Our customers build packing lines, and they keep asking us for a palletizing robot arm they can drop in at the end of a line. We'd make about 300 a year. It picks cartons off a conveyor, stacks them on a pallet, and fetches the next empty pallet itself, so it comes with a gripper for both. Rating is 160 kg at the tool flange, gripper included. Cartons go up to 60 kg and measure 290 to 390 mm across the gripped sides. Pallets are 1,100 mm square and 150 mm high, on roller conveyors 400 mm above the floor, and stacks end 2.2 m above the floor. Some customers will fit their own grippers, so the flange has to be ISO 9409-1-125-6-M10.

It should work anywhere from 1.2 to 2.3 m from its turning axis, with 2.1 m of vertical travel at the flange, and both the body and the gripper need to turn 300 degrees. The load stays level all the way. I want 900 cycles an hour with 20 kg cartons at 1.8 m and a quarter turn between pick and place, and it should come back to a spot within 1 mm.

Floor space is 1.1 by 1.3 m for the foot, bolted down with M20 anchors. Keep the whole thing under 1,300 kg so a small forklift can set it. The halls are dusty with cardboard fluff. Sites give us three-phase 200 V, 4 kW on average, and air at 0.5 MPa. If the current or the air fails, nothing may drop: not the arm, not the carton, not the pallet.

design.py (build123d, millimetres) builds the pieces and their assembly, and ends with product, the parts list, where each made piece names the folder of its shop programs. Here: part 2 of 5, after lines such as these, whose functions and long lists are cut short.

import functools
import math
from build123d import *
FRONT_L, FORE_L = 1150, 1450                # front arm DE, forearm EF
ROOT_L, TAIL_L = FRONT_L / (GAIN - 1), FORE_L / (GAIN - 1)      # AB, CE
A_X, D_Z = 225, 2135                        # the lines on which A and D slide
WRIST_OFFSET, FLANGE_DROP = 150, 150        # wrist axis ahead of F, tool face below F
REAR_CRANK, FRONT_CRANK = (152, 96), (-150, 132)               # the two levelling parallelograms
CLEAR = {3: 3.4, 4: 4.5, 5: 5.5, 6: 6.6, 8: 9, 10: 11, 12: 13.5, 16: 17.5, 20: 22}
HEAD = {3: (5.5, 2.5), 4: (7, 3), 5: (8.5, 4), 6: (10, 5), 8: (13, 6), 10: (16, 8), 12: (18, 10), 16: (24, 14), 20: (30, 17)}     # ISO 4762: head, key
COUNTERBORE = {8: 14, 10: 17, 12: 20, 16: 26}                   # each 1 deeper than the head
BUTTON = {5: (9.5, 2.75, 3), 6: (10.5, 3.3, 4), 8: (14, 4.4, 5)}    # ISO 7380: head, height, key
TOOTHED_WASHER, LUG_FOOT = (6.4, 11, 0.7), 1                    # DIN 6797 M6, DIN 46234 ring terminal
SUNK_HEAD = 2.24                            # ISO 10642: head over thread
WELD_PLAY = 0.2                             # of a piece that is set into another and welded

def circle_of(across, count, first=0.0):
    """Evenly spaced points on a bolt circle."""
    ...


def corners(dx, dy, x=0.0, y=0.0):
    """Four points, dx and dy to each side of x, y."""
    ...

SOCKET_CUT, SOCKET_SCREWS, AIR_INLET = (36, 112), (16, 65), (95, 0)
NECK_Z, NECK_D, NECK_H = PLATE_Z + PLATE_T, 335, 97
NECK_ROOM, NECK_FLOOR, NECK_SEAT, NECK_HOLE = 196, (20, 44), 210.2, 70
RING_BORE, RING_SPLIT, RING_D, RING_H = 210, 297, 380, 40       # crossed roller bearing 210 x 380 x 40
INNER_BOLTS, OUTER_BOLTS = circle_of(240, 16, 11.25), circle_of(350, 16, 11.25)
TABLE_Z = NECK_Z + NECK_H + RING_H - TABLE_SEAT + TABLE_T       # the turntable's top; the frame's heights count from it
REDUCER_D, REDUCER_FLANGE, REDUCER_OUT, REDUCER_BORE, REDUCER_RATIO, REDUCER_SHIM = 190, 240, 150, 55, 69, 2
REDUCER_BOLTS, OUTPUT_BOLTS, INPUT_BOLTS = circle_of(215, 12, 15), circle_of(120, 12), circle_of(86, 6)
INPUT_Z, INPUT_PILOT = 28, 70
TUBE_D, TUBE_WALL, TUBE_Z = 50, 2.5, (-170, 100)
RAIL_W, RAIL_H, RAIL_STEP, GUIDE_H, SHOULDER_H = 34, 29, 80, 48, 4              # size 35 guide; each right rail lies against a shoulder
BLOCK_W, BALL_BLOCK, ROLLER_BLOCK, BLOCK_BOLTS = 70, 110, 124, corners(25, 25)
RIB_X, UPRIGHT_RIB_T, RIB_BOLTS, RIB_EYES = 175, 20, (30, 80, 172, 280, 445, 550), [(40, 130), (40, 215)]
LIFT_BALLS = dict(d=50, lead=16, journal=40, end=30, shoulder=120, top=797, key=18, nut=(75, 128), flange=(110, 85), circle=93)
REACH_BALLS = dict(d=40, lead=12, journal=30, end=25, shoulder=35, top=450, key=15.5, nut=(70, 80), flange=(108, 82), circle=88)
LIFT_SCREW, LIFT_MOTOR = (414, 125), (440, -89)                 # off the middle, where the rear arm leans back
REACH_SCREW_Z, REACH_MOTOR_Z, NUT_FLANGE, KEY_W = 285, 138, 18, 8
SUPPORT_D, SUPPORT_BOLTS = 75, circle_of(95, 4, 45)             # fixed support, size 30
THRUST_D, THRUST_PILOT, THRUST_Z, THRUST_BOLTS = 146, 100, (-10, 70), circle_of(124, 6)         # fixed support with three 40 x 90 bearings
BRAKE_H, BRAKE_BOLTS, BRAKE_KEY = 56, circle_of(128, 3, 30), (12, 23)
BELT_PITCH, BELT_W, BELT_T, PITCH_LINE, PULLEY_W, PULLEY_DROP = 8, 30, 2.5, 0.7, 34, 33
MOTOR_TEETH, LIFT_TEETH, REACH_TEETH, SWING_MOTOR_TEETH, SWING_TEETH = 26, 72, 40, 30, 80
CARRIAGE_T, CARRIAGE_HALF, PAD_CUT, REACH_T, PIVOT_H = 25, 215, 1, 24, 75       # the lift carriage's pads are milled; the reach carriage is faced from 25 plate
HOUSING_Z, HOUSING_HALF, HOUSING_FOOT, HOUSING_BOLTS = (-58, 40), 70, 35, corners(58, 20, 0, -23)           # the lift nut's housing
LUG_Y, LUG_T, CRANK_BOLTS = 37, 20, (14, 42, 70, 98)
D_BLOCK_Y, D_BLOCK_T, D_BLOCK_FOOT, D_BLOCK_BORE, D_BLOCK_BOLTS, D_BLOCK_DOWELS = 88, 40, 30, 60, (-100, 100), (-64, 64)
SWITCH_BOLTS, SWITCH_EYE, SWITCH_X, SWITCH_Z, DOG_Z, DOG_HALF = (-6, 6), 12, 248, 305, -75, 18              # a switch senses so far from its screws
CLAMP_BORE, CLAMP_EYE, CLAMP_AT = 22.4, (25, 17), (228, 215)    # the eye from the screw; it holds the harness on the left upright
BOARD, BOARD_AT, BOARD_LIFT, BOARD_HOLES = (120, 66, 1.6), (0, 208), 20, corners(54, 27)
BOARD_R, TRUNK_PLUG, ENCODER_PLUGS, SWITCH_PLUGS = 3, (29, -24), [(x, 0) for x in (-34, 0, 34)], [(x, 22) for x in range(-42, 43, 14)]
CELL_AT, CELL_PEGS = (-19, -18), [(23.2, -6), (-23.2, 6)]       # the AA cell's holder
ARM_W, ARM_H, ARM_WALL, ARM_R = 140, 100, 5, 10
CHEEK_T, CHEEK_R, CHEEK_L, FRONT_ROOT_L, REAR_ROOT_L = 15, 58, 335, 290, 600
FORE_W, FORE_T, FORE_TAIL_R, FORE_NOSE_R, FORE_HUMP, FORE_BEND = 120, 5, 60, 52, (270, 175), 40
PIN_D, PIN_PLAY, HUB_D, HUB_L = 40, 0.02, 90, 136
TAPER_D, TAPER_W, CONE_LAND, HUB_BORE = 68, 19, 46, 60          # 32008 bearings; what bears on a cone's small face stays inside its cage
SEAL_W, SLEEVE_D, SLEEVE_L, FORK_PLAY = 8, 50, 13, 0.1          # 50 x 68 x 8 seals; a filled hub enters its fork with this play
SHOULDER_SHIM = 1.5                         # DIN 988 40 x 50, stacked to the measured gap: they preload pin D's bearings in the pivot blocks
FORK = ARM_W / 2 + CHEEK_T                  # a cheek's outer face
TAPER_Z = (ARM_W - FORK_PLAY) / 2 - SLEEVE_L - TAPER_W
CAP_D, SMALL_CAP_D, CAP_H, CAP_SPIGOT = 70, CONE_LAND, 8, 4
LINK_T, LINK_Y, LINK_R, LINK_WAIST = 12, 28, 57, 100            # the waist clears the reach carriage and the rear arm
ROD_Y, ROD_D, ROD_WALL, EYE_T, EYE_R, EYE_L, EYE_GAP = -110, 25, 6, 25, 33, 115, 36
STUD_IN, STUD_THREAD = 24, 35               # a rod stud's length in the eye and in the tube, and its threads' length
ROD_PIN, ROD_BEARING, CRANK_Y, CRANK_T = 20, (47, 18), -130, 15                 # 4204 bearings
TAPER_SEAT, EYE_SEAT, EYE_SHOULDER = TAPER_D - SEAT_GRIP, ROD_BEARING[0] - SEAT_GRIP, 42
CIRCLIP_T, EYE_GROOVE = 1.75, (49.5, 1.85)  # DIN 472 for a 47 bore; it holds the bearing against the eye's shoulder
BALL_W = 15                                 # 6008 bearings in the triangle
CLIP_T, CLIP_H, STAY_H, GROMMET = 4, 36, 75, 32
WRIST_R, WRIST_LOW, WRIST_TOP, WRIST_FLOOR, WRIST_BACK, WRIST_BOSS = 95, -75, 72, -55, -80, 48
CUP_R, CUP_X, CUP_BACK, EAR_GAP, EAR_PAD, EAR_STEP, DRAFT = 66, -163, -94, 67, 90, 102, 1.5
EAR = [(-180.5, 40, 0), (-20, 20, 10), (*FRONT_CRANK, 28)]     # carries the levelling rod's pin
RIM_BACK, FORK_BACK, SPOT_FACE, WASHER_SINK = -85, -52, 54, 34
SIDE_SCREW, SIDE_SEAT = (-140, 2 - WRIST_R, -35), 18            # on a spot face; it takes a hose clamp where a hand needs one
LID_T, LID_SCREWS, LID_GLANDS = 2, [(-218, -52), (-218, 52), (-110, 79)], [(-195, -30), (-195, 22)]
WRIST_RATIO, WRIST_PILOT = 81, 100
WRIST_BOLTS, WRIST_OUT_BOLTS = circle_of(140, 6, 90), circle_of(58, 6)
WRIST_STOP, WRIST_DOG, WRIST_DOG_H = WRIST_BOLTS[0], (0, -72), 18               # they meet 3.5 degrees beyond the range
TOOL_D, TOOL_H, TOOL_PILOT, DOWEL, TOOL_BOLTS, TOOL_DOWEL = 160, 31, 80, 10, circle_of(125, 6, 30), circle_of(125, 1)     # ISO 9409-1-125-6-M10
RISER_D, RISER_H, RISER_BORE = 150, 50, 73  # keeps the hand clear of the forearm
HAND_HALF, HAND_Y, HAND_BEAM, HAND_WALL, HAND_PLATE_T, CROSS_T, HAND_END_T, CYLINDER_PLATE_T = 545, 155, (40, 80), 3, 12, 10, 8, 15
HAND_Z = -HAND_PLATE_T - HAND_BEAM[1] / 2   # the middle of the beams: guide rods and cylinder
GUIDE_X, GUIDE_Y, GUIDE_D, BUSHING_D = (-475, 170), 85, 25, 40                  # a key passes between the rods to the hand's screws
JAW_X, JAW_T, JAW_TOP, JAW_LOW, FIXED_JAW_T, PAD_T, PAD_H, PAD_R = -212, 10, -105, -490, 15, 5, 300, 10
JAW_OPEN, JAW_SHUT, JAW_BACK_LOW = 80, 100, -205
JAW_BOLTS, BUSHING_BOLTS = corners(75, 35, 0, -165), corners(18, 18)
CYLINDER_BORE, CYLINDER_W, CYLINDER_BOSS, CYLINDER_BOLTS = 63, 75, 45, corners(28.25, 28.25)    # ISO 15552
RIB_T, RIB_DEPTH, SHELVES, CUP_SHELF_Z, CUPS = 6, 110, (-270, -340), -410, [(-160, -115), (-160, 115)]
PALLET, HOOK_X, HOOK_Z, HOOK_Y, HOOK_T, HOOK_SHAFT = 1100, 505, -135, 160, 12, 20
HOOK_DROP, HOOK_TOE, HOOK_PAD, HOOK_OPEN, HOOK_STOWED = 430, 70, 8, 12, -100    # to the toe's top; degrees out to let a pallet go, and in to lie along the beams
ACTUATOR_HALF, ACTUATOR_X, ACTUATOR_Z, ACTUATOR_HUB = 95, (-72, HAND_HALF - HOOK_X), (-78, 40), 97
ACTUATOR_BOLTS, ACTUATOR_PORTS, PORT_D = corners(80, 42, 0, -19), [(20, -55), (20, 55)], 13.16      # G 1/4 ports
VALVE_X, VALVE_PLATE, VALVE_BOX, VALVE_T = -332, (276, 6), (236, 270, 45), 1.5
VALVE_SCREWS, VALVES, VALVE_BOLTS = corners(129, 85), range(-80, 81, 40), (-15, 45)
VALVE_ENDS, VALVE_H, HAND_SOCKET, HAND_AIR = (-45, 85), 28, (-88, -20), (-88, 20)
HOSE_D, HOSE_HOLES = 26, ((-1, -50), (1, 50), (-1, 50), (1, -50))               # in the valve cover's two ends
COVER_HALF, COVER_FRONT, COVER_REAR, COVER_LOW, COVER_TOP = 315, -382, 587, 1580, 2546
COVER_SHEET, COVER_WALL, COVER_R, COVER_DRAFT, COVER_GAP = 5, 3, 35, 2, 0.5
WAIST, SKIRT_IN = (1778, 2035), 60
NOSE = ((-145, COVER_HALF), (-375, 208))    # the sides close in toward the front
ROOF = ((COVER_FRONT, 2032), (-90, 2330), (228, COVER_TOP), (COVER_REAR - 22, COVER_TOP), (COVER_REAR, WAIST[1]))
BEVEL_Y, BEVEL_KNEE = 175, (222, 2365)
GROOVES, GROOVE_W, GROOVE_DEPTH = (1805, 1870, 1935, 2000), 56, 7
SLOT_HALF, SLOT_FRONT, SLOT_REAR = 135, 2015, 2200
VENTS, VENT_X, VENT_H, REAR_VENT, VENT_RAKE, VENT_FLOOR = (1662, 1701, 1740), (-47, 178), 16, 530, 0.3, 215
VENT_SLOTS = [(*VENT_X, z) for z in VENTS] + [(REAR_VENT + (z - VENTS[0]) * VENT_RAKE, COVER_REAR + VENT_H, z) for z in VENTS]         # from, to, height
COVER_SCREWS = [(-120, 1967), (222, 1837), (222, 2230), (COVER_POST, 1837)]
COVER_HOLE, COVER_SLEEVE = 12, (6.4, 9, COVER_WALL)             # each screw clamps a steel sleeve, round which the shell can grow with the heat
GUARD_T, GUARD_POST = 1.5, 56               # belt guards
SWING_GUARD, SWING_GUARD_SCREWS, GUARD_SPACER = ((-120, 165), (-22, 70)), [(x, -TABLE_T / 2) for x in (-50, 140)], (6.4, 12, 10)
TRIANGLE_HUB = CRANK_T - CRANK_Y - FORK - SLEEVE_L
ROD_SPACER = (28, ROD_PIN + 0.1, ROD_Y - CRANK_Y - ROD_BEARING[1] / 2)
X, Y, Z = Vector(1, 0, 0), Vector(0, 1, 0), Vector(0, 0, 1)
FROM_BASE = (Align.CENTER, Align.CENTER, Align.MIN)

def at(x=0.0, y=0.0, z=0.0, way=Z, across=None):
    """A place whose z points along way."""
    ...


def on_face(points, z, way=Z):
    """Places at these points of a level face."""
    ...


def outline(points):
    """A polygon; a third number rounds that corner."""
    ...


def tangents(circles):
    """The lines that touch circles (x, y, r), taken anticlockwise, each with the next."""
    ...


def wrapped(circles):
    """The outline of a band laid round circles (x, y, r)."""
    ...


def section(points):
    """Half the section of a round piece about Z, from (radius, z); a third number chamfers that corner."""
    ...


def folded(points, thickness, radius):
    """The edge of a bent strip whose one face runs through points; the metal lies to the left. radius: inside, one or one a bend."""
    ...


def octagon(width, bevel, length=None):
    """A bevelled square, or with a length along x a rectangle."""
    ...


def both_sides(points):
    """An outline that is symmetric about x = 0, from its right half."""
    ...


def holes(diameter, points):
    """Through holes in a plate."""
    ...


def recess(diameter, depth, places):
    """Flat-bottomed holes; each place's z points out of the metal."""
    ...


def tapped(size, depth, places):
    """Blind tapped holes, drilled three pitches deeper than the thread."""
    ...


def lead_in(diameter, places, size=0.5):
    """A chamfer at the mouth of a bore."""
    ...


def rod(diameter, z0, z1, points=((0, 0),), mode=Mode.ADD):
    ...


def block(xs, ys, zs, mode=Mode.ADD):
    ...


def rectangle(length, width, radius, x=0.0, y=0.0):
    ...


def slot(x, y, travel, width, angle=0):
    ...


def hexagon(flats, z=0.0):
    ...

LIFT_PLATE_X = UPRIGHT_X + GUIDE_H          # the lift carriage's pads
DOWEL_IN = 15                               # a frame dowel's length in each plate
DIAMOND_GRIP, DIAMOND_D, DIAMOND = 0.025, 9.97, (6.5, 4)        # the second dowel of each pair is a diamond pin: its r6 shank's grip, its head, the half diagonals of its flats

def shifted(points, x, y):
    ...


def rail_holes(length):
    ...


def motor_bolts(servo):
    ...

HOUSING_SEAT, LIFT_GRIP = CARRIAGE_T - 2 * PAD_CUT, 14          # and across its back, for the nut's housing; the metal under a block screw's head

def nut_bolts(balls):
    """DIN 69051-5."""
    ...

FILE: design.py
def make_lift_lug():
    reach = LIFT_PLATE_X - PAD_CUT - A_X
    with BuildPart() as part:
        extrude(wrapped([(0, 0, LINK_R + 1), (reach - 20, -170, 0), (reach, -170, 0), (reach, 10, 0)]), LUG_T)
        holes(HUB_D + WELD_PLAY, [(0, 0)])
    return part.part


def make_switch_dog():
    with BuildPart() as part:
        extrude(rectangle(106, 2 * DOG_HALF, 4, -40.5), 3)
        holes(CLEAR[5], [(0, -10), (0, 10)])
    return part.part


def make_board():
    """Gathers the seven limit switches and the three body motors' encoders, whose count it keeps from a cell."""
    with BuildPart() as part:
        extrude(rectangle(*BOARD[:2], BOARD_R), BOARD[2])
        holes(4.3, BOARD_HOLES)
        holes(2.6, shifted(CELL_PEGS, *CELL_AT))
    return part.part


# ================================================================ arms
def make_arm_tube(ends):
    with BuildPart() as part:
        extrude(at(ends[0], way=X) * rectangle(ARM_H, ARM_W, ARM_R), ends[1] - ends[0])
        extrude(at(ends[0], way=X) * rectangle(ARM_H - 2 * ARM_WALL, ARM_W - 2 * ARM_WALL, ARM_R - ARM_WALL), ends[1] - ends[0], mode=Mode.SUBTRACT)
    return part.part


def make_tube_end():
    with BuildPart() as part:
        extrude(rectangle(ARM_H - 2 * ARM_WALL - WELD_PLAY, ARM_W - 2 * ARM_WALL - WELD_PLAY, ARM_R - ARM_WALL), ARM_WALL)
        holes(8, [(0, 0)])                  # vent
    return part.part


def pin_bores(points):
    holes(PIN_D, points)
    lead_in(PIN_D, [at(x, y, s * CHEEK_T / 2, Z * s) for x, y in points for s in (-1, 1)], 1)


def make_cheek(length):
    """One side of a fork: the pivot at the origin, the tail welded on the tube."""
    with BuildPart() as part:
        extrude(wrapped([(0, 0, CHEEK_R), (length - 100, -16, 40), (length - 10, -24, 10), (length - 10, 24, 10), (length - 100, 16, 40)]), CHEEK_T / 2, both=True)
        pin_bores([(0, 0)])
    return part.part


def make_rear_cheek():
    with BuildPart() as part:
        extrude(wrapped([(0, 0, CHEEK_R), (REAR_ROOT_L - 130, -18, 40), (REAR_ROOT_L - 10, -24, 10), (REAR_ROOT_L - 10, 24, 10), (REAR_ROOT_L - 110, 36, 40)]), CHEEK_T / 2, both=True)
        pin_bores([(0, 0), (ROOT_L, 0)])
    return part.part


FORE_CIRCLES = [(0, 0, FORE_TAIL_R), (TAIL_L + FORE_L, 0, FORE_NOSE_R), (FORE_HUMP[0], FORE_HUMP[1] - FORE_BEND - FORE_T, FORE_BEND + FORE_T)]
FORE_PIVOTS = [(0, 0), (TAIL_L, 0), (TAIL_L + FORE_L, 0)]
SEAM = 1                                    # root gap between the forearm's back and belly


def make_forearm_side():
    with BuildPart() as part:
        extrude(wrapped(FORE_CIRCLES), FORE_T / 2, both=True)
        holes(HUB_D + WELD_PLAY, FORE_PIVOTS)
    return part.part


def forearm_rim():
    """The 5 mm band that lies between the forearm's sides, along their edge."""
    return wrapped(FORE_CIRCLES) - wrapped([(x, y, r - FORE_T) for x, y, r in FORE_CIRCLES])


def forearm_cuts(gap):
    """All that belongs to the belly: from just ahead of the tail's round, round the nose, to just behind it."""
    (tail, nose), (crest, hump), _ = tangents(FORE_CIRCLES)
    along, back = (Vector(nose) - Vector(tail)).normalized(), (Vector(hump) - Vector(crest)).normalized()
    start, end = Vector(tail) + along * (20 + gap), Vector(crest) + back * (20 - gap)
    down, up = along.cross(Z) * 20, back.cross(Z) * 20
    return outline([(p.X, p.Y) for p in (start + down, Vector(nose) + along * 80 + down, Vector(crest) - back * 80 + up, end + up, end - up, start - down)])


def make_forearm_back():
    with BuildPart() as part:
        extrude(forearm_rim() - forearm_cuts(-SEAM / 2), FORE_W / 2 - FORE_T, both=True)
    return part.part


def make_forearm_belly():
    with BuildPart() as part:
        extrude(forearm_rim() & forearm_cuts(SEAM / 2), FORE_W / 2 - FORE_T, both=True)
    return part.part


def make_hub():
    """Welded into a link; holds two taper roller bearings and their seals."""
    end, seat, outside = HUB_L / 2, TAPER_SEAT / 2, HUB_D / 2
    with BuildPart() as part:
        revolve(section([(outside, -end, 1), (outside, end, 1), (seat, end, 1), (seat, TAPER_Z), (HUB_BORE / 2, TAPER_Z), (HUB_BORE / 2, -TAPER_Z), (seat, -TAPER_Z), (seat, -end, 1)]), Axis.Z)
    return part.part


def make_cone_spacer():
    """Faced to the length that its hub's bearings need for their preload. Its collar keeps it in line in the hub until the pin comes."""
    bore, land, collar = PIN_D / 2 + 0.05, CONE_LAND / 2, HUB_BORE / 2 - 0.25
    half = [(bore, TAPER_Z, 1), (land, TAPER_Z, 0.5), (land, 12), (collar, 12, 1)]
    with BuildPart() as part:
        revolve(section(half + [(r, -z, *edge) for r, z, *edge in half[::-1]]), Axis.Z)
    return part.part


def make_link_plate():
    with BuildPart() as part:
        extrude(wrapped([(0, 0, LINK_R), (TAIL_L, 0, LINK_R)]), LINK_T / 2, both=True)
        extrude([slot(TAIL_L / 2, s * (LINK_R + 22), LINK_WAIST, 90) for s in (-1, 1)], LINK_T, both=True, mode=Mode.SUBTRACT)
        holes(HUB_D + WELD_PLAY, [(0, 0), (TAIL_L, 0)])
    return part.part


def pin_ends(reach):
    return reach - CAP_SPIGOT - 1


D_REACH, E_REACH = FORK + SHOULDER_SHIM + SLEEVE_L + TAPER_W, CRANK_T - CRANK_Y                 # where the caps bear on pins D and E
PIN_L, D_PIN_L, E_PIN_L = 2 * pin_ends(FORK), 2 * pin_ends(D_REACH), pin_ends(FORK) + pin_ends(E_REACH)


def make_pin(length):
    radius = (PIN_D - PIN_PLAY) / 2
    with BuildPart() as part:
        revolve(section([(0, 0), (radius, 0, 2), (radius, length, 2), (0, length)]), Axis.Z)
        tapped(12, 25, [at(way=-Z), at(z=length)])
    return part.part


def make_cap(diameter):
    """Clamps a pivot's stack of cheeks, sleeves and cones."""
    spigot, sunk, bore = (PIN_D - PIN_PLAY) / 2, 6 * SUNK_HEAD, CLEAR[12] / 2
    land = [(SLEEVE_D / 2, 0), (SLEEVE_D / 2, 1), (diameter / 2, 1)] if diameter > SLEEVE_D else [(diameter / 2, 0)]
    with BuildPart() as part:
        revolve(section([(bore, -CAP_SPIGOT), (spigot, -CAP_SPIGOT, 0.5), (spigot, 0), *land, (diameter / 2, CAP_H, 2), (sunk, CAP_H), (bore, CAP_H - sunk + bore)]), Axis.Z)
    return part.part


def make_triangle():
    circles = [(0, 0, 58), (*REAR_CRANK, 32), (*FRONT_CRANK, 32)]
    with BuildPart() as part:
        extrude(wrapped(circles), CRANK_T)
        extrude(wrapped([(-3, 72, 12), (80, 88, 7), (-82, 104, 7)]), CRANK_T, mode=Mode.SUBTRACT)
        holes(HUB_D + WELD_PLAY, [(0, 0)])
        holes(ROD_PIN, [REAR_CRANK, FRONT_CRANK])
    return part.part


def make_triangle_hub():
    seat, outside = TAPER_SEAT / 2, HUB_D / 2
    with BuildPart() as part:
        revolve(section([(outside, 0, 1), (outside, TRIANGLE_HUB, 1), (seat, TRIANGLE_HUB, 0.5), (seat, TRIANGLE_HUB - BALL_W), (31, TRIANGLE_HUB - BALL_W), (31, BALL_W), (seat, BALL_W), (seat, 0, 0.5)]), Axis.Z)
    return part.part


def make_rod(centres):
    """A levelling rod's tube, for pivots that lie so far apart."""
    start, end = EYE_L + EYE_GAP, centres - EYE_L - EYE_GAP
    with BuildPart() as part:
        rod(ROD_D, start, end)
        rod(ROD_D - 2 * ROD_WALL, start, end, mode=Mode.SUBTRACT)
        tapped(16, STUD_IN + 8, [at(z=start, way=-Z), at(z=end)])
    return part.part


def make_rod_eye(grooved=True):
    with BuildPart() as part:
        extrude(wrapped([(0, 0, EYE_R), (EYE_L - 4, -12, 4), (EYE_L - 4, 12, 4)]), EYE_T / 2, both=True)
        holes(EYE_SHOULDER, [(0, 0)])
        recess(EYE_SEAT, (EYE_T + ROD_BEARING[1]) / 2, [at(z=EYE_T / 2)])
        lead_in(EYE_SEAT, [at(z=EYE_T / 2)])
        if grooved:
            recess(*EYE_GROOVE, [at(z=ROD_BEARING[1] / 2, way=-Z)])
        tapped(12, STUD_IN + 8, [at(EYE_L, way=X)])
    return part.part


STUD_END = EYE_GAP / 2 + STUD_IN


def make_rod_stud():
    """Levels the wrist: M16 in the tube and M12 in the eye, so that a turn with a tommy bar changes the rod by 0.25."""
    with BuildPart() as part:
        revolve(section([(0, -STUD_END), (8, -STUD_END, 1.2), (8, 2), (6, 4), (6, STUD_END, 1.1), (0, STUD_END)]), Axis.Z)
        recess(5, 16, [at(0, 8, -2, Y)])
    return part.part


ROD_STACK = ROD_BEARING[1] + ROD_SPACER[2] + CRANK_T
ROD_PIN_L = ROD_STACK - 1


def make_rod_pin():
    radius = (ROD_PIN - PIN_PLAY) / 2
    with BuildPart() as part:
        revolve(section([(0, -4), (14, -4, 1), (14, 0), (radius, 0), (radius, ROD_PIN_L, 1), (0, ROD_PIN_L)]), Axis.Z)
        tapped(8, 24, [at(z=ROD_PIN_L)])
    return part.part


def make_clip(height):
    """Welded on a rod; the harness runs through its eye."""
    with BuildPart() as part:
        extrude(wrapped([(-9, 4, 0), (9, 4, 0), (0, height, GROMMET / 2 + CLIP_T)]), CLIP_T / 2, both=True)
        holes(ROD_D, [(0, 0)])
        holes(GROMMET, [(0, height)])
    return part.part


# ================================================================ wrist
def drafted(plan, height, angle=DRAFT):
    """What a plan at the parting gives, to height, with its sides leaning in."""
    return Solid.extrude_taper(plan, Z * height, angle)


def wrist_cup(low, high):
    """The motor's room: the casting's core."""
    cup = Solid.extrude(Pos(0, 0, low) * wrapped([(CUP_X, 0, CUP_R), (CUP_BACK - 20, 20 - CUP_R, 20), (CUP_BACK - 20, CUP_R - 20, 20)]), Z * (high - low))
    return cup.fillet(3, cup.faces().sort_by(Axis.Z)[0].edges())


@functools.cache
def wrist_casting(stock=0.0):
    """The bracket as cast, about F and parted at its height, with stock under the floor and on the rim."""
    plan = wrapped([(-WRIST_OFFSET, 0, WRIST_R), (70, -WRIST_R, 0), (70, WRIST_R, 0)])
    gap = Pos(WRIST_BACK + 100, 0) * rectangle(200, 2 * EAR_GAP, 8)
    low, top = WRIST_LOW - stock, WRIST_TOP + stock
    cup = wrapped([(-260, WRIST_LOW, 0), (WRIST_LOW, WRIST_LOW, 0), (0, 0, WRIST_BOSS), (RIM_BACK, WRIST_TOP, 0), (-260, WRIST_TOP, 0)])
    with BuildPart() as part:
        extrude(Plane.XZ * cup, WRIST_R + 5, both=True)
        block((-260, RIM_BACK), (-100, 100), (0, top))
        block((-260, WRIST_LOW), (-100, 100), (low, 0))
        extrude(Plane.XZ.offset(EAR_GAP - 1) * wrapped(EAR), 40)
        add(drafted(plan, 190, 1) + drafted(plan, -90, 1), mode=Mode.INTERSECT)
        add([drafted(gap, 190, -DRAFT), drafted(gap, -90, -DRAFT)], mode=Mode.SUBTRACT)
        lean = EAR_GAP + math.tan(math.radians(DRAFT)) * top
        extrude(at(-200, way=X) * outline([(-lean, top), (0, top), (0, 190), (-EAR_GAP - math.tan(math.radians(DRAFT)) * 190, 190)]), 140, mode=Mode.SUBTRACT)
    return part.part


def make_wrist_bracket():
    with BuildPart() as part:
        add(wrist_casting())
        add(wrist_cup(WRIST_FLOOR, WRIST_TOP + 1), mode=Mode.SUBTRACT)
        holes(WRIST_PILOT, [(-WRIST_OFFSET, 0)])
        block((FORK_BACK, WRIST_R), (-ARM_W / 2, ARM_W / 2), (WRIST_LOW, 120), Mode.SUBTRACT)
        recess(PIN_D, 2 * WRIST_R, [at(0, WRIST_R, 0, Y)])
        recess(SPOT_FACE, WRIST_R - FORK, [at(0, s * WRIST_R, 0, Y * s) for s in (-1, 1)])
        block((-220, 0), (-WRIST_R - 5, -EAR_PAD), (EAR_STEP, 200), Mode.SUBTRACT)
        recess(ROD_PIN, 30, [at(FRONT_CRANK[0], -WRIST_R, FRONT_CRANK[1], -Y)])
        recess(WASHER_SINK, 20, [at(FRONT_CRANK[0], 20 - EAR_PAD + CRANK_T, FRONT_CRANK[1], Y)])
        tapped(8, 17, on_face(shifted(WRIST_BOLTS, -WRIST_OFFSET, 0), WRIST_LOW, -Z))
        tapped(5, 11, on_face(LID_SCREWS, WRIST_TOP))
        recess(SIDE_SEAT, 5, [at(*SIDE_SCREW, Y)])
        tapped(8, 14, [at(*SIDE_SCREW, -Y)])
    return part.part


def make_wrist_lid():
    with BuildPart() as part:
        extrude(wrapped([(-WRIST_OFFSET, 0, WRIST_R - 4), (-97, -81, 10), (-97, 81, 10)]), LID_T)
        block((-200, -80), (-100, -EAR_GAP), (0, LID_T), Mode.SUBTRACT)
        holes(CLEAR[5], LID_SCREWS)
        holes(GROMMET, LID_GLANDS)
    return part.part


def make_tool_flange():
    with BuildPart() as part:
        revolve(section([(15, 10), (TOOL_PILOT / 2, 10), (TOOL_PILOT / 2, 0, 0.5), (TOOL_D / 2, 0, 1), (TOOL_D / 2, TOOL_H, 1), (WRIST_PILOT / 2, TOOL_H, 0.5), (WRIST_PILOT / 2, TOOL_H - 3), (15, TOOL_H - 3)]), Axis.Z)
        holes(CLEAR[8], WRIST_OUT_BOLTS)
        tapped(10, 17, on_face(TOOL_BOLTS, 0, -Z))
        tapped(8, 14, on_face([WRIST_DOG], TOOL_H))
        holes(DOWEL, TOOL_DOWEL)
    return part.part


def make_hand_riser():
    """A spigot and a dowel at each end set it one way only."""
    bore, spigot, outside = RISER_BORE / 2, TOOL_PILOT / 2 - 0.02, RISER_D / 2
    with BuildPart() as part:
        revolve(section([(bore, -6), (spigot, -6, 0.5), (spigot, 0), (outside, 0, 1), (outside, RISER_H, 1), (spigot, RISER_H), (spigot, RISER_H + 6, 0.5), (bore, RISER_H + 6)]), Axis.Z)
        holes(CLEAR[10], TOOL_BOLTS)
        holes(DOWEL, TOOL_DOWEL)
    return part.part


# ================================================================ hand
HAND_INNER = HAND_Y - HAND_BEAM[0]


def make_hand_plate():
    with BuildPart() as part:
        extrude(rectangle(260, 2 * HAND_Y - 24, 15), -HAND_PLATE_T)
        holes(CLEAR[10], TOOL_BOLTS)
        holes(DOWEL, TOOL_DOWEL)
        holes(TOOL_PILOT + 0.2, [(0, 0)])
    return part.part


def make_hand_beam():
    wide, high = HAND_BEAM
    with BuildPart() as part:
        extrude(Plane.YZ * rectangle(wide, high, 2 * HAND_WALL), HAND_HALF, both=True)
        extrude(Plane.YZ * rectangle(wide - 2 * HAND_WALL, high - 2 * HAND_WALL, HAND_WALL), HAND_HALF, both=True, mode=Mode.SUBTRACT)
    return part.part


def make_hand_end():
    """Shuts the beams' ends, and hangs down to carry a hook actuator."""
    top, low = -HAND_PLATE_T, HOOK_Z + ACTUATOR_Z[0]
    with BuildPart() as part:
        extrude(outline(both_sides([(ACTUATOR_HALF, low, 10), (HAND_Y, top - HAND_BEAM[1], 6), (HAND_Y, top, 6)])), HAND_END_T)
        holes(CLEAR[8], shifted(ACTUATOR_BOLTS, 0, HOOK_Z))
    return part.part


def make_guide_plate():
    with BuildPart() as part:
        Box(2 * HAND_INNER, HAND_BEAM[1] - 16, CROSS_T, align=FROM_BASE)
        holes(CLEAR[10], [(s * GUIDE_Y, 0) for s in (-1, 1)])
    return part.part


def make_cylinder_plate():
    """Carries the guide rods, the cylinder and the fixed jaw; the piston rod comes up through its slit."""
    with BuildPart() as part:
        extrude(outline(both_sides([(11, -10), (11, -170, 4), (HAND_INNER - 10, -170, 10), (HAND_INNER, -50), (HAND_INNER, 46)])), CYLINDER_PLATE_T)
        holes(CYLINDER_BOSS + 0.5, [(0, 0)])
        holes(CLEAR[10], [(s * GUIDE_Y, 0) for s in (-1, 1)])
        holes(CLEAR[8], CYLINDER_BOLTS)
        holes(CLEAR[10], shifted(JAW_BOLTS, 0, -HAND_Z))
    return part.part


def make_guide_rod():
    with BuildPart() as part:
        rod(GUIDE_D, *GUIDE_X)
        tapped(10, 24, [at(z=GUIDE_X[0], way=-Z), at(z=GUIDE_X[1])])
    return part.part


def make_fixed_jaw():
    with BuildPart() as part:
        extrude(outline(both_sides([(HAND_Y, JAW_LOW, 10), (HAND_Y, JAW_TOP, 10)])), -FIXED_JAW_T)
        holes(10, JAW_BOLTS)
    return part.part


JAW_GUIDES = [(s * GUIDE_Y, HAND_Z) for s in (-1, 1)]
JAW_BUSHING_BOLTS = [p for guide in JAW_GUIDES for p in shifted(BUSHING_BOLTS, *guide)]


def jaw_plate(low, middle):
    """From the guide rods down to low, with a hole of diameter middle on the cylinder's axis. A bushing floats in its hole until the rods have lined it up."""
    with BuildPart() as part:
        extrude(outline(both_sides([(HAND_Y, low, 10), (HAND_Y, JAW_TOP, 10), (HAND_INNER - 3, JAW_TOP, 6), (HAND_INNER - 3, HAND_Z + 33, 8)])), -JAW_T)
        holes(BUSHING_D + 1, JAW_GUIDES)
        holes(5, JAW_BUSHING_BOLTS)
        holes(middle, [(0, HAND_Z)])
    return part.part


def make_moving_jaw():
    return jaw_plate(JAW_LOW, CLEAR[12])


def make_jaw_back():
    """Holds the rear pair of bushings; a key passes through it to the piston's screw."""
    return jaw_plate(JAW_BACK_LOW, 26)


def make_jaw_rib():
    with BuildPart() as part:
        extrude(outline([(0, JAW_LOW + 12), (0, JAW_TOP - 12), (-RIB_DEPTH, JAW_TOP - 12), (-RIB_DEPTH, JAW_LOW + 12, 10)]), RIB_T / 2, both=True)
        extrude([rectangle(60, 40, 10, -RIB_DEPTH / 2, z + 35) for z in (*SHELVES, CUP_SHELF_Z, SHELVES[0] + 70)], RIB_T, both=True, mode=Mode.SUBTRACT)
    return part.part


RIB_Y = HAND_Y - 10


def make_jaw_shelf():
    with BuildPart() as part:
        block((8 - RIB_DEPTH, 0), (RIB_T / 2 - RIB_Y, RIB_Y - RIB_T / 2), (-RIB_T / 2, RIB_T / 2))
    return part.part


def make_cup_shelf():
    half = RIB_Y - RIB_T / 2
    with BuildPart() as part:
        extrude(outline([(0, -half), (0, half), (-185, half, 18), (-185, 90, 18), (-100, 60, 20), (-100, -60, 20), (-185, -90, 18), (-185, -half, 18)]), RIB_T / 2, both=True)
        holes(CLEAR[16], CUPS)
    return part.part


def make_jaw_pad():
    with BuildPart() as part:
        extrude(rectangle(2 * HAND_Y - 10, PAD_H, PAD_R), PAD_T)
    return part.part


def make_hook_shaft():
    end = HOOK_Y + HOOK_T - 0.5
    with BuildPart() as part:
        Box(HOOK_SHAFT, HOOK_SHAFT, 2 * end)
        tapped(6, 15, [at(z=-end, way=-Z), at(z=end)])
    return part.part


HOOK_FACE = PALLET / 2 - HOOK_X             # where the pad meets the pallet's end
HOOK_PAD_H = 70


def make_hook():
    """x points away from the hand; the toe goes under a pallet's deck."""
    face, toe, tip = HOOK_FACE + HOOK_PAD, -HOOK_DROP - HOOK_PAD, HOOK_FACE - HOOK_TOE
    with BuildPart() as part:
        extrude(outline([(-30, 30, 25), (-30, -25, 25), (face, toe + HOOK_PAD + HOOK_PAD_H + 30, 30), (face, toe, 3), (tip, toe), (tip, toe - 10, 3), (face + 32, toe - 28, 20), (face + 32, toe + 100, 60), (28, 30, 25)]), HOOK_T / 2, both=True)
        extrude(Face.make_rect(HOOK_SHAFT + 0.2, HOOK_SHAFT + 0.2), HOOK_T, both=True, mode=Mode.SUBTRACT)
    return part.part


def hook_pad_outline():
    face, toe, tip, top = HOOK_FACE + HOOK_PAD, -HOOK_DROP - HOOK_PAD, HOOK_FACE - HOOK_TOE, HOOK_PAD_H - HOOK_DROP
    return [(tip, toe, 2), (face, toe, 3), (face, top, 2), (HOOK_FACE, top, 4), (HOOK_FACE, -HOOK_DROP, 2), (tip, -HOOK_DROP, 4)]


def make_hook_pad():
    """Squeezes the pallet's end, and lies under its deck."""
    with BuildPart() as part:
        extrude(outline(hook_pad_outline()), HOOK_T / 2, both=True)
    return part.part


def make_valve_plate():
    with BuildPart() as part:
        extrude(rectangle(VALVE_PLATE[0], 2 * HAND_Y - 20, 6), VALVE_PLATE[1])
        holes(5, VALVE_SCREWS)
        holes(4, [(x, y) for x in VALVE_BOLTS for y in VALVES])
    return part.part


def make_valve_cover():
    (x, y, high), t, clear = (VALVE_BOX[0] / 2 - VALVE_T, VALVE_BOX[1] / 2 - VALVE_T, VALVE_BOX[2] - VALVE_T), VALVE_T, 2
    lip = VALVE_PLATE[0] / 2
    with BuildPart() as part:
        extrude(Plane.XZ * folded([(-lip, 0), (-x, 0), (-x, high), (x, high), (x, 0), (lip, 0)], t, t), y - t - clear, both=True)
        extrude(Plane.YZ * folded([(-y, 0.5), (-y, high), (y, high), (y, 0.5)], t, t), x - t - clear, both=True)
        holes(CLEAR[5], VALVE_SCREWS)
        holes(20.5, [HAND_SOCKET])
        holes(CLEAR[16], [HAND_AIR])
        recess(HOSE_D, 3 * t, [at(s * (x + 2 * t), v, high / 2, X * s) for s, v in HOSE_HOLES])
    return part.part


# ================================================================ cover
def facet(p, q, r):
    """The core's face that lies the edge radius under the outer face through three points; its z points inward."""
    p, q, r = Vector(p), Vector(q), Vector(r)
    inward = (q - p).cross(r - p).normalized()
    inward *= math.copysign(1, inward.dot(Vector(0, 0, sum(WAIST) / 2) - p))
    return Plane(p + inward * COVER_R, z_dir=inward)


def roof_facet(p, q):
    """A face that runs across the robot through p and q (x, z), taken from the front over the top, with draft."""
    p, q = (Vector(x, 0, z) for x, z in (p, q))
    return facet(p, q, p + Y + Y.cross((q - p).normalized()) * math.tan(math.radians(COVER_DRAFT)))


@functools.cache
def cover_core():
    """The faceted body round which the right shell lies at the edge radius."""
    (low, high), (nose, tip), (knee_x, knee_z), half = WAIST, NOSE, BEVEL_KNEE, COVER_HALF
    walls = [facet((0, half, low), (1, half, low), (0, half, high)), facet((*nose, low), (*tip, low), (*nose, high)),
             roof_facet((COVER_FRONT, low), (COVER_FRONT, high)), roof_facet((COVER_REAR, high), (COVER_REAR, low))]
    skirt = [Plane((w.origin.X, w.origin.Y, low), z_dir=w.z_dir + Z * SKIRT_IN / (low - COVER_LOW)) for w in walls]
    roof = [roof_facet(p, q) for p, q in zip(ROOF, ROOF[1:])]
    bevels = [facet((knee_x, half, knee_z), (COVER_REAR, half, knee_z + 25), (knee_x, BEVEL_Y, COVER_TOP - 8)), facet((knee_x, half, knee_z), (*nose, high), (*tip, high))]
    with BuildPart() as core:
        block((-600, 800), (-80, 400), (COVER_LOW - 80, COVER_TOP + 100))
        for face in walls + skirt + roof + bevels:
            split(bisect_by=face)
    return core.part.solid()


def groove_section(wall):
    """A groove of three equal arcs, so far under the cover's face: x inward from that face, y along the height."""
    half, depth = GROOVE_W / 2, GROOVE_DEPTH
    radius, crest = (half**2 + depth**2) / (4 * depth), wall - 0.1
    turn = math.asin(half / (2 * radius))
    flank = (crest + (radius - wall) * (1 - math.cos(turn)), half - (radius - wall) * math.sin(turn))
    with BuildLine() as line:
        ThreePointArc(flank, (crest + depth, 0), (flank[0], -flank[1]))
        for s in (-1, 1):
            TangentArc((crest, s * half), (flank[0], s * flank[1]), tangent=(0, -s))
        Polyline((crest, -half), (-5, -half), (-5, half), (crest, half))
    return Face(line.wire())


@functools.cache
def cover_body(wall):
    """The cover's bulk, so far under its outer face, with the grooves round its waist."""
    waist = max(cover_core().split(Plane.XY.offset(GROOVES[1]), Keep.BOTTOM).faces().filter_by(Plane.XY), key=lambda f: f.center().Z)
    path = waist.outer_wire().offset_2d(COVER_R)
    inward = waist.outer_wire().closest_points(path @ 0)[0] - path @ 0
    groove = Solid.sweep(Plane(path @ 0, x_dir=inward, z_dir=inward.cross(Z)) * groove_section(wall), path)
    with BuildPart() as body:
        add(cover_core().offset_3d(None, COVER_R - wall, kind=Kind.ARC))
        add([Pos(0, 0, z - GROOVES[1]) * groove for z in GROOVES], mode=Mode.SUBTRACT)
    return body.part

def slot_outline():
    """The arms' slot, seen from the side: all above this line is open as far as SLOT_HALF."""
    return outline([(COVER_FRONT - 50, SLOT_FRONT), (0, SLOT_FRONT), (0, SLOT_REAR), (COVER_REAR + 50, SLOT_REAR), (COVER_REAR + 50, COVER_TOP + 50), (COVER_FRONT - 50, COVER_TOP + 50)])


def make_cover_right():
    with BuildPart() as part:
        add(cover_body(0))
        block((-600, 800), (COVER_GAP, 400), (COVER_LOW, COVER_TOP + 50), Mode.INTERSECT)
        add(cover_body(COVER_WALL), mode=Mode.SUBTRACT)
        extrude(Plane.XZ * slot_outline(), -SLOT_HALF, mode=Mode.SUBTRACT)
        for start, end, z in VENT_SLOTS:
            extrude(Plane.XZ.offset(-VENT_FLOOR) * slot((start + end) / 2, z, end - start, VENT_H), -200, mode=Mode.SUBTRACT)
        recess(COVER_HOLE, 20, [at(x, COVER_HALF + 5, z, Y) for x, z in COVER_SCREWS])
    return part.part


def make_tray(size, screws):
    """Shuts a slide's belt and pulleys in against their plate; its floor lies on z = 0."""
    ((x0, x1), (y0, y1)), t, clear = size, GUARD_T, 2
    high, x, y = t + GUARD_POST - 1, (x1 - x0) / 2, (y1 - y0) / 2
    with BuildPart() as part:
        for plane, across, along in ((Plane.XZ, x, y), (Plane.YZ, y, x)):
            extrude(Pos(x0 + x, y0 + y) * (plane * folded([(-across, high), (-across, 0), (across, 0), (across, high)], t, t)), along - 2 * t - clear, both=True)
        holes(CLEAR[6], screws)
    return part.part


def make_swing_guard():
    """Stands between the left vents and the swing motor's pulley."""
    (x0, x1), (z0, z1) = SWING_GUARD
    with BuildPart() as part:
        extrude(rectangle(x1 - x0, z1 - z0, 8, (x0 + x1) / 2, (z0 + z1) / 2), 2 * GUARD_T)
        holes(CLEAR[6], SWING_GUARD_SCREWS)
    return part.part


def make_cover_left():
    with BuildPart() as part:
        add(mirror(make_cover_right(), Plane.XZ, mode=Mode.PRIVATE))
    return part.part


# ================================================================ bought parts, to catalogue sizes
@functools.cache
def cap_screw(size, length):
    head, key = HEAD[size]
    with BuildPart() as part:
        revolve(section([(0, -length), (size / 2, -length, min(0.6, 0.12 * size)), (size / 2, 0), (head / 2, 0), (head / 2, size, size / 10), (0, size)]), Axis.Z)
        extrude(hexagon(key, size), -0.55 * size, mode=Mode.SUBTRACT)
    return part.part


@functools.cache
def button_screw(size, length):
    head, high, key = BUTTON[size]
    with BuildPart() as part:
        revolve(section([(0, -length), (size / 2, -length, 0.6), (size / 2, 0), (head / 2, 0), (head / 2, 0.15 * high), (0.41 * head, 0.55 * high), (0.62 * key, high), (0, high)]), Axis.Z)
        extrude(hexagon(key, high), -0.6 * high, mode=Mode.SUBTRACT)
    return part.part


@functools.cache
def sunk_screw(size, length):
    head = size * SUNK_HEAD / 2
    with BuildPart() as part:
        revolve(section([(0, -length), (size / 2, -length, size / 10), (size / 2, size / 2 - head), (head, 0), (0, 0)]), Axis.Z)
        extrude(hexagon(round(size * 0.65)), -0.4 * size, mode=Mode.SUBTRACT)
    return part.part


@functools.cache
def stud(size, length, key=0):
    """A threaded rod, or with a key a set screw."""
    with BuildPart() as part:
        revolve(section([(0, -length), (size / 2, -length, 0.6), (size / 2, 0), (0, 0)]), Axis.Z)
        if key:
            extrude(hexagon(key), -0.4 * length, mode=Mode.SUBTRACT)
    return part.part


@functools.cache
def nut(size, flats, height):
    with BuildPart() as part:
        extrude(hexagon(flats), height)
        holes(size, [(0, 0)])
    return part.part


@functools.cache
def plain_ring(bore, outside, width):
    """Washers, seals and the rings of ball bearings."""
    with BuildPart() as part:
        rod(outside, 0, width)
        holes(bore, [(0, 0)])
    return part.part


@functools.cache
def round_part(*profile):
    with BuildPart() as part:
        revolve(section(list(profile)), Axis.Z)
    return part.part


def dowel(length):
    return round_part((0, 0), (DOWEL / 2, 0, 1), (DOWEL / 2, length, 1), (0, length))


@functools.cache
def diamond_pin():
    """Its shank is pressed in; its head bears on two narrow lands, toward +x and -x."""
    shank, head, (lands, relief) = (DOWEL + DIAMOND_GRIP) / 2, DIAMOND_D / 2, DIAMOND
    with BuildPart() as part:
        revolve(section([(0, 0), (head, 0), (head, DOWEL_IN, 1), (0, DOWEL_IN)]), Axis.Z)
        extrude(outline([(lands, 0), (0, relief), (-lands, 0), (0, -relief)]), DOWEL_IN, mode=Mode.INTERSECT)
        revolve(section([(0, -DOWEL_IN), (shank, -DOWEL_IN, 1), (shank, 0), (0, 0)]), Axis.Z)
    return part.part


def taper_cone():
    return round_part((PIN_D / 2, 0, 0.5), (26, 0), (28.5, TAPER_W - 4), (28.5, TAPER_W), (PIN_D / 2, TAPER_W, 0.5))


def taper_cup():
    return round_part((26.05, 0), (TAPER_D / 2, 0, 0.5), (TAPER_D / 2, TAPER_W - 4.5), (28.47, TAPER_W - 4.5))


def rod_bearing(outer):
    (outside, width), play = ROD_BEARING, 0.03 * outer
    edge, land, rib = (outside if outer else ROD_PIN) / 2, 14 + play, 19 + play
    return round_part((edge, 0), (land, 0), (land, 3 - play), (rib, 3 - play), (rib, width - 3 + play), (land, width - 3 + play), (land, width), (edge, width))


@functools.cache
def circlip():
    """As it sits in its groove, with the lugs toward +x."""
    outside, lugs = EYE_GROOVE[0], [(21, s * 7) for s in (-1, 1)]
    with BuildPart() as part:
        rod(outside, 0, CIRCLIP_T)
        holes(outside - 6.8, [(1, 0)])
        rod(7, 0, CIRCLIP_T, lugs)
        rod(outside, 0, CIRCLIP_T, mode=Mode.INTERSECT)
        block((0, outside), (-4, 4), (0, CIRCLIP_T), Mode.SUBTRACT)
        holes(2.5, lugs)
    return part.part


def slewing_ring(outer):
    """Crossed roller bearing; the outer ring is tapped."""
    split_r, middle = RING_SPLIT / 2 + 0.03 * (1 if outer else -1), RING_H / 2
    edge = RING_D / 2 if outer else RING_BORE / 2
    with BuildPart() as part:
        revolve(section([(edge, 0, 1), (split_r, 0), (split_r, middle - 8), (split_r + 8, middle), (split_r, middle + 8), (split_r, RING_H), (edge, RING_H, 1)]), Axis.Z)
        if outer:
            holes(12, OUTER_BOLTS)
        else:
            holes(CLEAR[12], INNER_BOLTS)
            recess(20, 13, on_face(INNER_BOLTS, RING_H))
    return part.part


OUTPUT_Z = NECK_Z + NECK_FLOOR[1] + REDUCER_SHIM - TABLE_Z      # the reducer's slow face, under the turntable's top


def swing_reducer_case():
    with BuildPart() as part:
        revolve(section([(REDUCER_OUT / 2 + 0.05, OUTPUT_Z + 30), (REDUCER_D / 2 - 0.02, OUTPUT_Z + 30, 1), (REDUCER_D / 2 - 0.02, 0), (REDUCER_FLANGE / 2, 0), (REDUCER_FLANGE / 2, 15, 1),
                         (40.05, 15), (40.05, -10), (REDUCER_OUT / 2 + 0.05, -10)]), Axis.Z)
        holes(CLEAR[10], REDUCER_BOLTS)
    return part.part


def swing_reducer_output():
    with BuildPart() as part:
        revolve(section([(REDUCER_BORE / 2, OUTPUT_Z), (REDUCER_OUT / 2 - 0.02, OUTPUT_Z, 1), (REDUCER_OUT / 2 - 0.02, -10.05), (40.05, -10.05), (40.05, -70.05), (REDUCER_BORE / 2, -70.05)]), Axis.Z)
        recess(12, 24, on_face(OUTPUT_BOLTS, OUTPUT_Z, -Z))
    return part.part


def swing_reducer_input():
    with BuildPart() as part:
        revolve(section([(REDUCER_BORE / 2, -70), (40, -70), (40, 15.05), (50, 15.05), (50, INPUT_Z), (INPUT_PILOT / 2 - 0.02, INPUT_Z), (INPUT_PILOT / 2 - 0.02, INPUT_Z + 6, 0.5), (REDUCER_BORE / 2, INPUT_Z + 6)]), Axis.Z)
        recess(6, 9, on_face(INPUT_BOLTS, INPUT_Z))
    return part.part


def servo_plugs(servo):
    """Where the power plug and the encoder plug end, in the motor's own frame."""
    reach = servo["square"] / 2 + (22 if servo["square"] > 100 else 4)
    return Vector(0, reach, 0.45 * servo["length"]), Vector(0, reach - 0.2 * servo["square"], 0.93 * servo["length"])


def servo_stator(servo):
    """The flange's face at z = 0, the shaft toward -z, the plugs toward +y."""
    square, length, (power, encoder) = servo["square"], servo["length"], servo_plugs(servo)
    with BuildPart() as part:
        extrude(rectangle(square, square, square / 16), servo["flange"])
        extrude(outline(octagon(square - 2, 0.3 * square)), 0.68 * length)
        rod(0.78 * square, 0, 0.86 * length)    # brake
        rod(0.56 * square, 0, length)           # encoder
        rod(servo["spigot"] - 0.03, -3, 0)
        with Locations(at(*power, Y)):
            Cylinder(0.11 * square, 0.3 * square, align=(Align.CENTER, Align.CENTER, Align.MAX))
        with Locations(at(*encoder, Y)):
            Cylinder(0.05 * length, 0.3 * square, align=(Align.CENTER, Align.CENTER, Align.MAX))
        holes(CLEAR[servo["screw"]], motor_bolts(servo))
        rod(servo["shaft"] + 0.1, -3, 0.8 * length, mode=Mode.SUBTRACT)
        rod(0.5 * square + 0.1, servo["flange"] - 0.05, 0.6 * length + 0.05, mode=Mode.SUBTRACT)
    return part.part


def servo_rotor(servo):
    (wide, top), out = servo["key"], servo["out"]
    with BuildPart() as part:
        revolve(section([(0, -out), (servo["shaft"] / 2, -out, 0.5), (servo["shaft"] / 2, 0.78 * servo["length"]), (0, 0.78 * servo["length"])]), Axis.Z)
        rod(0.5 * servo["square"], servo["flange"], 0.6 * servo["length"])
        block((0, top), (-wide / 2, wide / 2), (2 - out, -6))
    return part.part


SET_SCREW_Z = PULLEY_W + 10


def tip_radius(teeth):
    return teeth * BELT_PITCH / math.tau - PITCH_LINE


def belt_grooves(teeth):
    """The round 8M grooves."""
    rod(5.4, 0, PULLEY_W, circle_of(2 * tip_radius(teeth) - 1.8, teeth), Mode.SUBTRACT)


def motor_pulley(servo, teeth):
    """With flanges, keyway and set screw; its teeth run from z = 0."""
    tip, bore, (wide, top) = tip_radius(teeth), servo["shaft"] / 2 + 0.01, servo["key"]
    with BuildPart() as part:
        revolve(section([(bore, -2), (tip + 4.5, -2), (tip + 4.5, 0), (tip, 0), (tip, PULLEY_W), (tip + 4.5, PULLEY_W), (tip + 4.5, PULLEY_W + 2), (30, PULLEY_W + 2), (30, PULLEY_W + 18, 1), (bore, PULLEY_W + 18)]), Axis.Z)
        belt_grooves(teeth)
        block((0, top + 0.3), (-wide / 2 - 0.01, wide / 2 + 0.01), (-2, PULLEY_W + 18), Mode.SUBTRACT)
        recess(8, 30, [at(30, 0, SET_SCREW_Z, X)])
    return part.part


def screw_pulley(teeth, balls):
    """Webbed, with a finished bore and keyway."""
    tip, bore = tip_radius(teeth), balls["end"] / 2
    with BuildPart() as part:
        revolve(section([(bore, 0, 0.5), (28, 0), (28, 10), (tip - 12, 10), (tip - 12, 0), (tip, 0), (tip, PULLEY_W), (tip - 12, PULLEY_W), (tip - 12, PULLEY_W - 10), (28, PULLEY_W - 10), (28, PULLEY_W), (bore, PULLEY_W, 0.5)]), Axis.Z)
        block((0, balls["key"] + 0.3), (-KEY_W / 2, KEY_W / 2), (0, PULLEY_W), Mode.SUBTRACT)
        belt_grooves(teeth)
    return part.part


SWING_WEB = 17


def swing_pulley():
    """Bored and drilled to order, for the reducer's input."""
    tip, bore, pilot = tip_radius(SWING_TEETH), REDUCER_BORE / 2, INPUT_PILOT / 2
    with BuildPart() as part:
        revolve(section([(pilot, 0, 0.5), (tip, 0), (tip, PULLEY_W), (tip - 12, PULLEY_W), (tip - 12, SWING_WEB), (bore, SWING_WEB), (bore, 7), (pilot, 7)]), Axis.Z)
        holes(CLEAR[6], INPUT_BOLTS)
        belt_grooves(SWING_TEETH)
    return part.part


def timing_belt(teeth, centres, motor_teeth=MOTOR_TEETH):
    """Round a pulley of so many teeth at the origin and the motor's, centres along x."""
    with BuildPart() as part:
        for extra, mode in ((BELT_T, Mode.ADD), (0, Mode.SUBTRACT)):
            extrude(Pos(0, 0, (PULLEY_W - BELT_W) / 2) * wrapped([(0, 0, tip_radius(teeth) + extra), (centres, 0, tip_radius(motor_teeth) + extra)]), BELT_W, mode=mode)
    return part.part


def rail_section(play=0.0):
    half = RAIL_W / 2 + play
    return Plane.YZ * outline(both_sides([(half, 0), (half, 8), (half - 4, 12), (half - 4, 17), (half, 21), (half, RAIL_H - 3 + play), (half - 3, RAIL_H + play)]))


def guide_rail(length):
    with BuildPart() as part:
        extrude(rail_section(), length)
        holes(CLEAR[8], [(x, 0) for x in rail_holes(length)])
        recess(14, 12, [at(x, 0, RAIL_H) for x in rail_holes(length)])
    return part.part


@functools.cache
def guide_block(length):
    with BuildPart() as part:
        block((-40, 40), (-BLOCK_W / 2, BLOCK_W / 2), (7.5, GUIDE_H))
        block((-length / 2, length / 2), (1 - BLOCK_W / 2, BLOCK_W / 2 - 1), (7.5, GUIDE_H - 1))     # end caps and wipers
        extrude(rail_section(0.03), length, both=True, mode=Mode.SUBTRACT)
        recess(8, 13, on_face(BLOCK_BOLTS, GUIDE_H))
    return part.part


SUPPORT_Z = (-18, 33)                       # the reach's fixed support, from the face that it is bolted to
PULLEY_Z, BRAKE_Z = -PULLEY_DROP - PULLEY_W, THRUST_Z[1]
BRAKE_KEY_Z = (BRAKE_Z + 6, BRAKE_Z + 46)


def ball_screw(balls):
    """Ends machined to order; z = 0 at the fixed support's face."""
    end, journal, outside = balls["end"] / 2 - 0.01, balls["journal"] / 2, balls["d"] / 2
    with BuildPart() as part:
        revolve(section([(0, PULLEY_Z + 1), (end, PULLEY_Z + 1, 1), (end, -PULLEY_DROP), (journal, -PULLEY_DROP, 0.5), (journal, balls["shoulder"]), (outside, balls["shoulder"], 1), (outside, balls["top"], 2), (0, balls["top"])]), Axis.Z)
        block((balls["key"] - 7, outside), (-KEY_W / 2, KEY_W / 2), (PULLEY_Z + 3, -PULLEY_DROP - 2), Mode.SUBTRACT)
        if balls is LIFT_BALLS:
            block((BRAKE_KEY[1] - 8, outside), (-BRAKE_KEY[0] / 2, BRAKE_KEY[0] / 2), BRAKE_KEY_Z, Mode.SUBTRACT)
        recess(8, 20, [at(z=PULLEY_Z + 1, way=-Z)])
    return part.part


def parallel_key(wide, high, top, ends):
    with BuildPart() as part:
        block((top - high, top), (-wide / 2, wide / 2), ends)
    return part.part


def pulley_key():
    """Its top at x = 0."""
    return parallel_key(KEY_W, 7, 0, (PULLEY_Z + 3.5, -PULLEY_DROP - 2.5))


NUT_GRIP = NUT_FLANGE - 11                  # under the heads of the reach nut's screws


def ball_nut(balls):
    """The flange's seat at z = 0, the body toward -z."""
    (body, length), (flange, flats) = balls["nut"], balls["flange"]
    with BuildPart() as part:
        rod(flange, 0, NUT_FLANGE)
        block((-flange, flange), (-flats / 2, flats / 2), (0, NUT_FLANGE), Mode.INTERSECT)
        rod(body - 0.03, NUT_FLANGE - length, 0)
        holes(balls["d"] + 0.05, [(0, 0)])
        holes(CLEAR[10], nut_bolts(balls))
        if balls is REACH_BALLS:
            recess(COUNTERBORE[10], NUT_FLANGE - NUT_GRIP, on_face(nut_bolts(balls), NUT_FLANGE))
    return part.part


HOUSING_AXIS = LIFT_SCREW[0] - LIFT_PLATE_X - HOUSING_SEAT


def nut_housing():
    """About the lift screw, as the nut lies: its foot is toward +y. The nut floats in its bore until its screws are tightened."""
    (low, high), foot = HOUSING_Z, HOUSING_AXIS - HOUSING_FOOT
    with BuildPart() as part:
        extrude(Pos(0, 0, low) * outline(both_sides([(HOUSING_HALF, HOUSING_AXIS), (HOUSING_HALF, foot), (46, foot), (46, 30), (56, 15), (56, -46, 30)])), high - low, dir=Z)
        holes(LIFT_BALLS["nut"][0] + 0.5, [(0, 0)])
        recess(10, 22, on_face(nut_bolts(LIFT_BALLS), high))
        recess(CLEAR[12], HOUSING_FOOT, [at(x, foot, z, -Y) for x, z in HOUSING_BOLTS])
        recess(COUNTERBORE[12], 100, [at(x, foot - 100, z, -Y) for x, z in HOUSING_BOLTS])
    return part.part


THRUST_GRIP = 53


def thrust_housing():
    with BuildPart() as part:
        rod(THRUST_D, 0, THRUST_Z[1])
        rod(THRUST_PILOT - 0.03, THRUST_Z[0], 0)
        holes(58.1, [(0, 0)])
        rod(70.1, -0.05, 60.05, mode=Mode.SUBTRACT)
        holes(CLEAR[10], THRUST_BOLTS)
        recess(COUNTERBORE[10], THRUST_Z[1] - THRUST_GRIP, on_face(THRUST_BOLTS, THRUST_Z[1]))
        recess(8, 18, on_face(BRAKE_BOLTS, THRUST_Z[1]))
    return part.part


def thrust_sleeve():
    """The inner rings and collars of the lift support's three angular contact bearings; two of them share the load."""
    bore, low, high = LIFT_BALLS["journal"] / 2, THRUST_Z[0] - 2, THRUST_Z[1] + 2
    return round_part((bore, low), (29, low), (29, 0), (35, 0), (35, 60), (29, 60), (29, high), (bore, high))


def brake_body():
    with BuildPart() as part:
        rod(THRUST_D, BRAKE_Z, BRAKE_Z + BRAKE_H)
        holes(60.1, [(0, 0)])
        rod(110.1, BRAKE_Z + 9.95, BRAKE_Z + 20.05, mode=Mode.SUBTRACT)
        holes(CLEAR[8], BRAKE_BOLTS)
    return part.part


def brake_hub():
    """With the friction disc."""
    with BuildPart() as part:
        rod(60, THRUST_Z[1] + 2, LIFT_BALLS["shoulder"])
        rod(110, BRAKE_Z + 10, BRAKE_Z + 20)
        holes(LIFT_BALLS["journal"], [(0, 0)])
        block((0, BRAKE_KEY[1] + 0.3), (-BRAKE_KEY[0] / 2, BRAKE_KEY[0] / 2), (BRAKE_Z, BRAKE_Z + BRAKE_H), Mode.SUBTRACT)
    return part.part


def support_housing():
    with BuildPart() as part:
        extrude(rectangle(93, 93, 12), 15)
        rod(SUPPORT_D - 0.03, *SUPPORT_Z)
        holes(46.1, [(0, 0)])
        rod(54.1, -10.05, 22.05, mode=Mode.SUBTRACT)
        holes(CLEAR[10], SUPPORT_BOLTS)
    return part.part


def support_sleeve():
    """The inner rings and collars of the support's pair of angular contact bearings."""
    bore, low, high = REACH_BALLS["journal"] / 2, SUPPORT_Z[0] - 2, REACH_BALLS["shoulder"]
    return round_part((bore, low), (23, low), (23, -10), (27, -10), (27, 22), (23, 22), (23, high), (bore, high))


def lock_nut(thread, outside, height):
    """Its face at z = 0, the rest below."""
    with BuildPart() as part:
        revolve(section([(thread / 2, -height), (outside / 2, -height, 1.5), (outside / 2, 0), (thread / 2, 0)]), Axis.Z)
        with PolarLocations(outside / 2, 4):
            Box(4, 5, 2 * height, mode=Mode.SUBTRACT)
    return part.part


def buffer(diameter, height):
    return round_part((0, -12), (4, -12, 0.6), (4, 0), (diameter / 2, 0), (diameter / 2, height, 2), (0, height))


def end_cover():
    bore = D_BLOCK_BORE / 2
    return round_part((0, 0), (bore - 2, 0), (bore - 2, -8), (bore + 0.2, -8, 0.5), (bore + 0.2, 0), (bore + 2, 0), (bore + 2, 1.5), (0, 1.5))


def cable_clamp():
    """Its screw at the origin; the cables run along y."""
    x, z = CLAMP_EYE
    with BuildPart() as part:
        block((-8, x), (-8, 8), (0, 4))
        with Locations(at(x, 0, z, Y)):
            Cylinder(z, 16)
            Cylinder(CLAMP_BORE / 2, 16, mode=Mode.SUBTRACT)
        holes(CLEAR[6], [(0, 0)])
    return part.part


def earth_lug():
    """The wire comes in along -x."""
    with BuildPart() as part:
        extrude(wrapped([(0, 0, 6), (18, 0, 3)]), LUG_FOOT)
        block((11, 21), (-3, 3), (0, 6))
        holes(6.4, [(0, 0)])
    return part.part


def limit_switch():
    with BuildPart() as part:
        extrude(rectangle(22, 34, 2, 0, 9), 12)
        holes(CLEAR[4], [(x, 0) for x in SWITCH_BOLTS])
        recess(7.6, 4, on_face([(x, 0) for x in SWITCH_BOLTS], 12))
    return part.part


def socket():
    """A 24B bulkhead housing with its hood."""
    with BuildPart() as part:
        extrude(rectangle(2 * SOCKET_SCREWS[0] + 12, 2 * SOCKET_SCREWS[1] + 12, 5), 4)
        extrude(rectangle(43, 118, 6), 85)
        extrude(rectangle(SOCKET_CUT[0] - 2, SOCKET_CUT[1] - 2, 3), -20)
        holes(CLEAR[4], corners(*SOCKET_SCREWS))
    return part.part


def air_inlet():
    with BuildPart() as part:
        extrude(hexagon(22), 8)
        rod(16, -18, 22)
        holes(8, [(0, 0)])
    return part.part


def harness_socket():
    """An M23 socket on its M20 x 1.5 thread, with its plug."""
    return round_part((0, -15), (10, -15, 1), (10, 0), (14, 0), (14, 6), (11.5, 6), (11.5, 14), (13.5, 14), (13.5, 36), (12, 38), (12, 56, 2), (0, 56))


def air_coupling():
    """A self-sealing quick coupling on its M16 thread, with its nipple."""
    return round_part((4, -16), (8, -16, 0.6), (8, 0), (11, 0), (11, 26, 1), (7, 26), (7, 44, 1), (4, 44))


def check_valve():
    """A banjo body on its G 1/4 thread."""
    return round_part((2, -8), (PORT_D / 2, -8, 0.6), (PORT_D / 2, 0), (10, 0), (10, 22, 1), (7, 22), (7, 30, 1), (2, 30))


def rib_bush():
    grip = GROMMET / 2 + 0.3
    return round_part((grip - 2, -UPRIGHT_RIB_T), (grip, -UPRIGHT_RIB_T, 0.5), (grip, 0), (grip + 2, 0), (grip + 2, 2, 1), (grip - 2, 2, 1))


def grommet(wall):
    hole = GROMMET / 2
    return round_part((hole - 5, -2), (hole + 2, -2), (hole + 2, 0), (hole, 0), (hole, wall), (hole + 3, wall), (hole + 3, wall + 3, 1), (hole - 5, wall + 3))


def hose_bush():
    hole = HOSE_D / 2
    return round_part((hole - 1.5, -2), (hole + 0.4, -2, 0.3), (hole + 0.4, 0), (hole, 0), (hole, VALVE_T), (hole + 2, VALVE_T), (hole + 2, VALVE_T + 2, 1), (hole - 1.5, VALVE_T + 2))


TUBE_GRIP = TUBE_D / 2 - TUBE_WALL + 0.3


def tube_bush():
    return round_part((TUBE_GRIP - 1.8, -12), (TUBE_GRIP, -12, 0.5), (TUBE_GRIP, 0), (TUBE_D / 2, 0), (TUBE_D / 2, 3, 1), (TUBE_GRIP - 1.8, 3, 1))
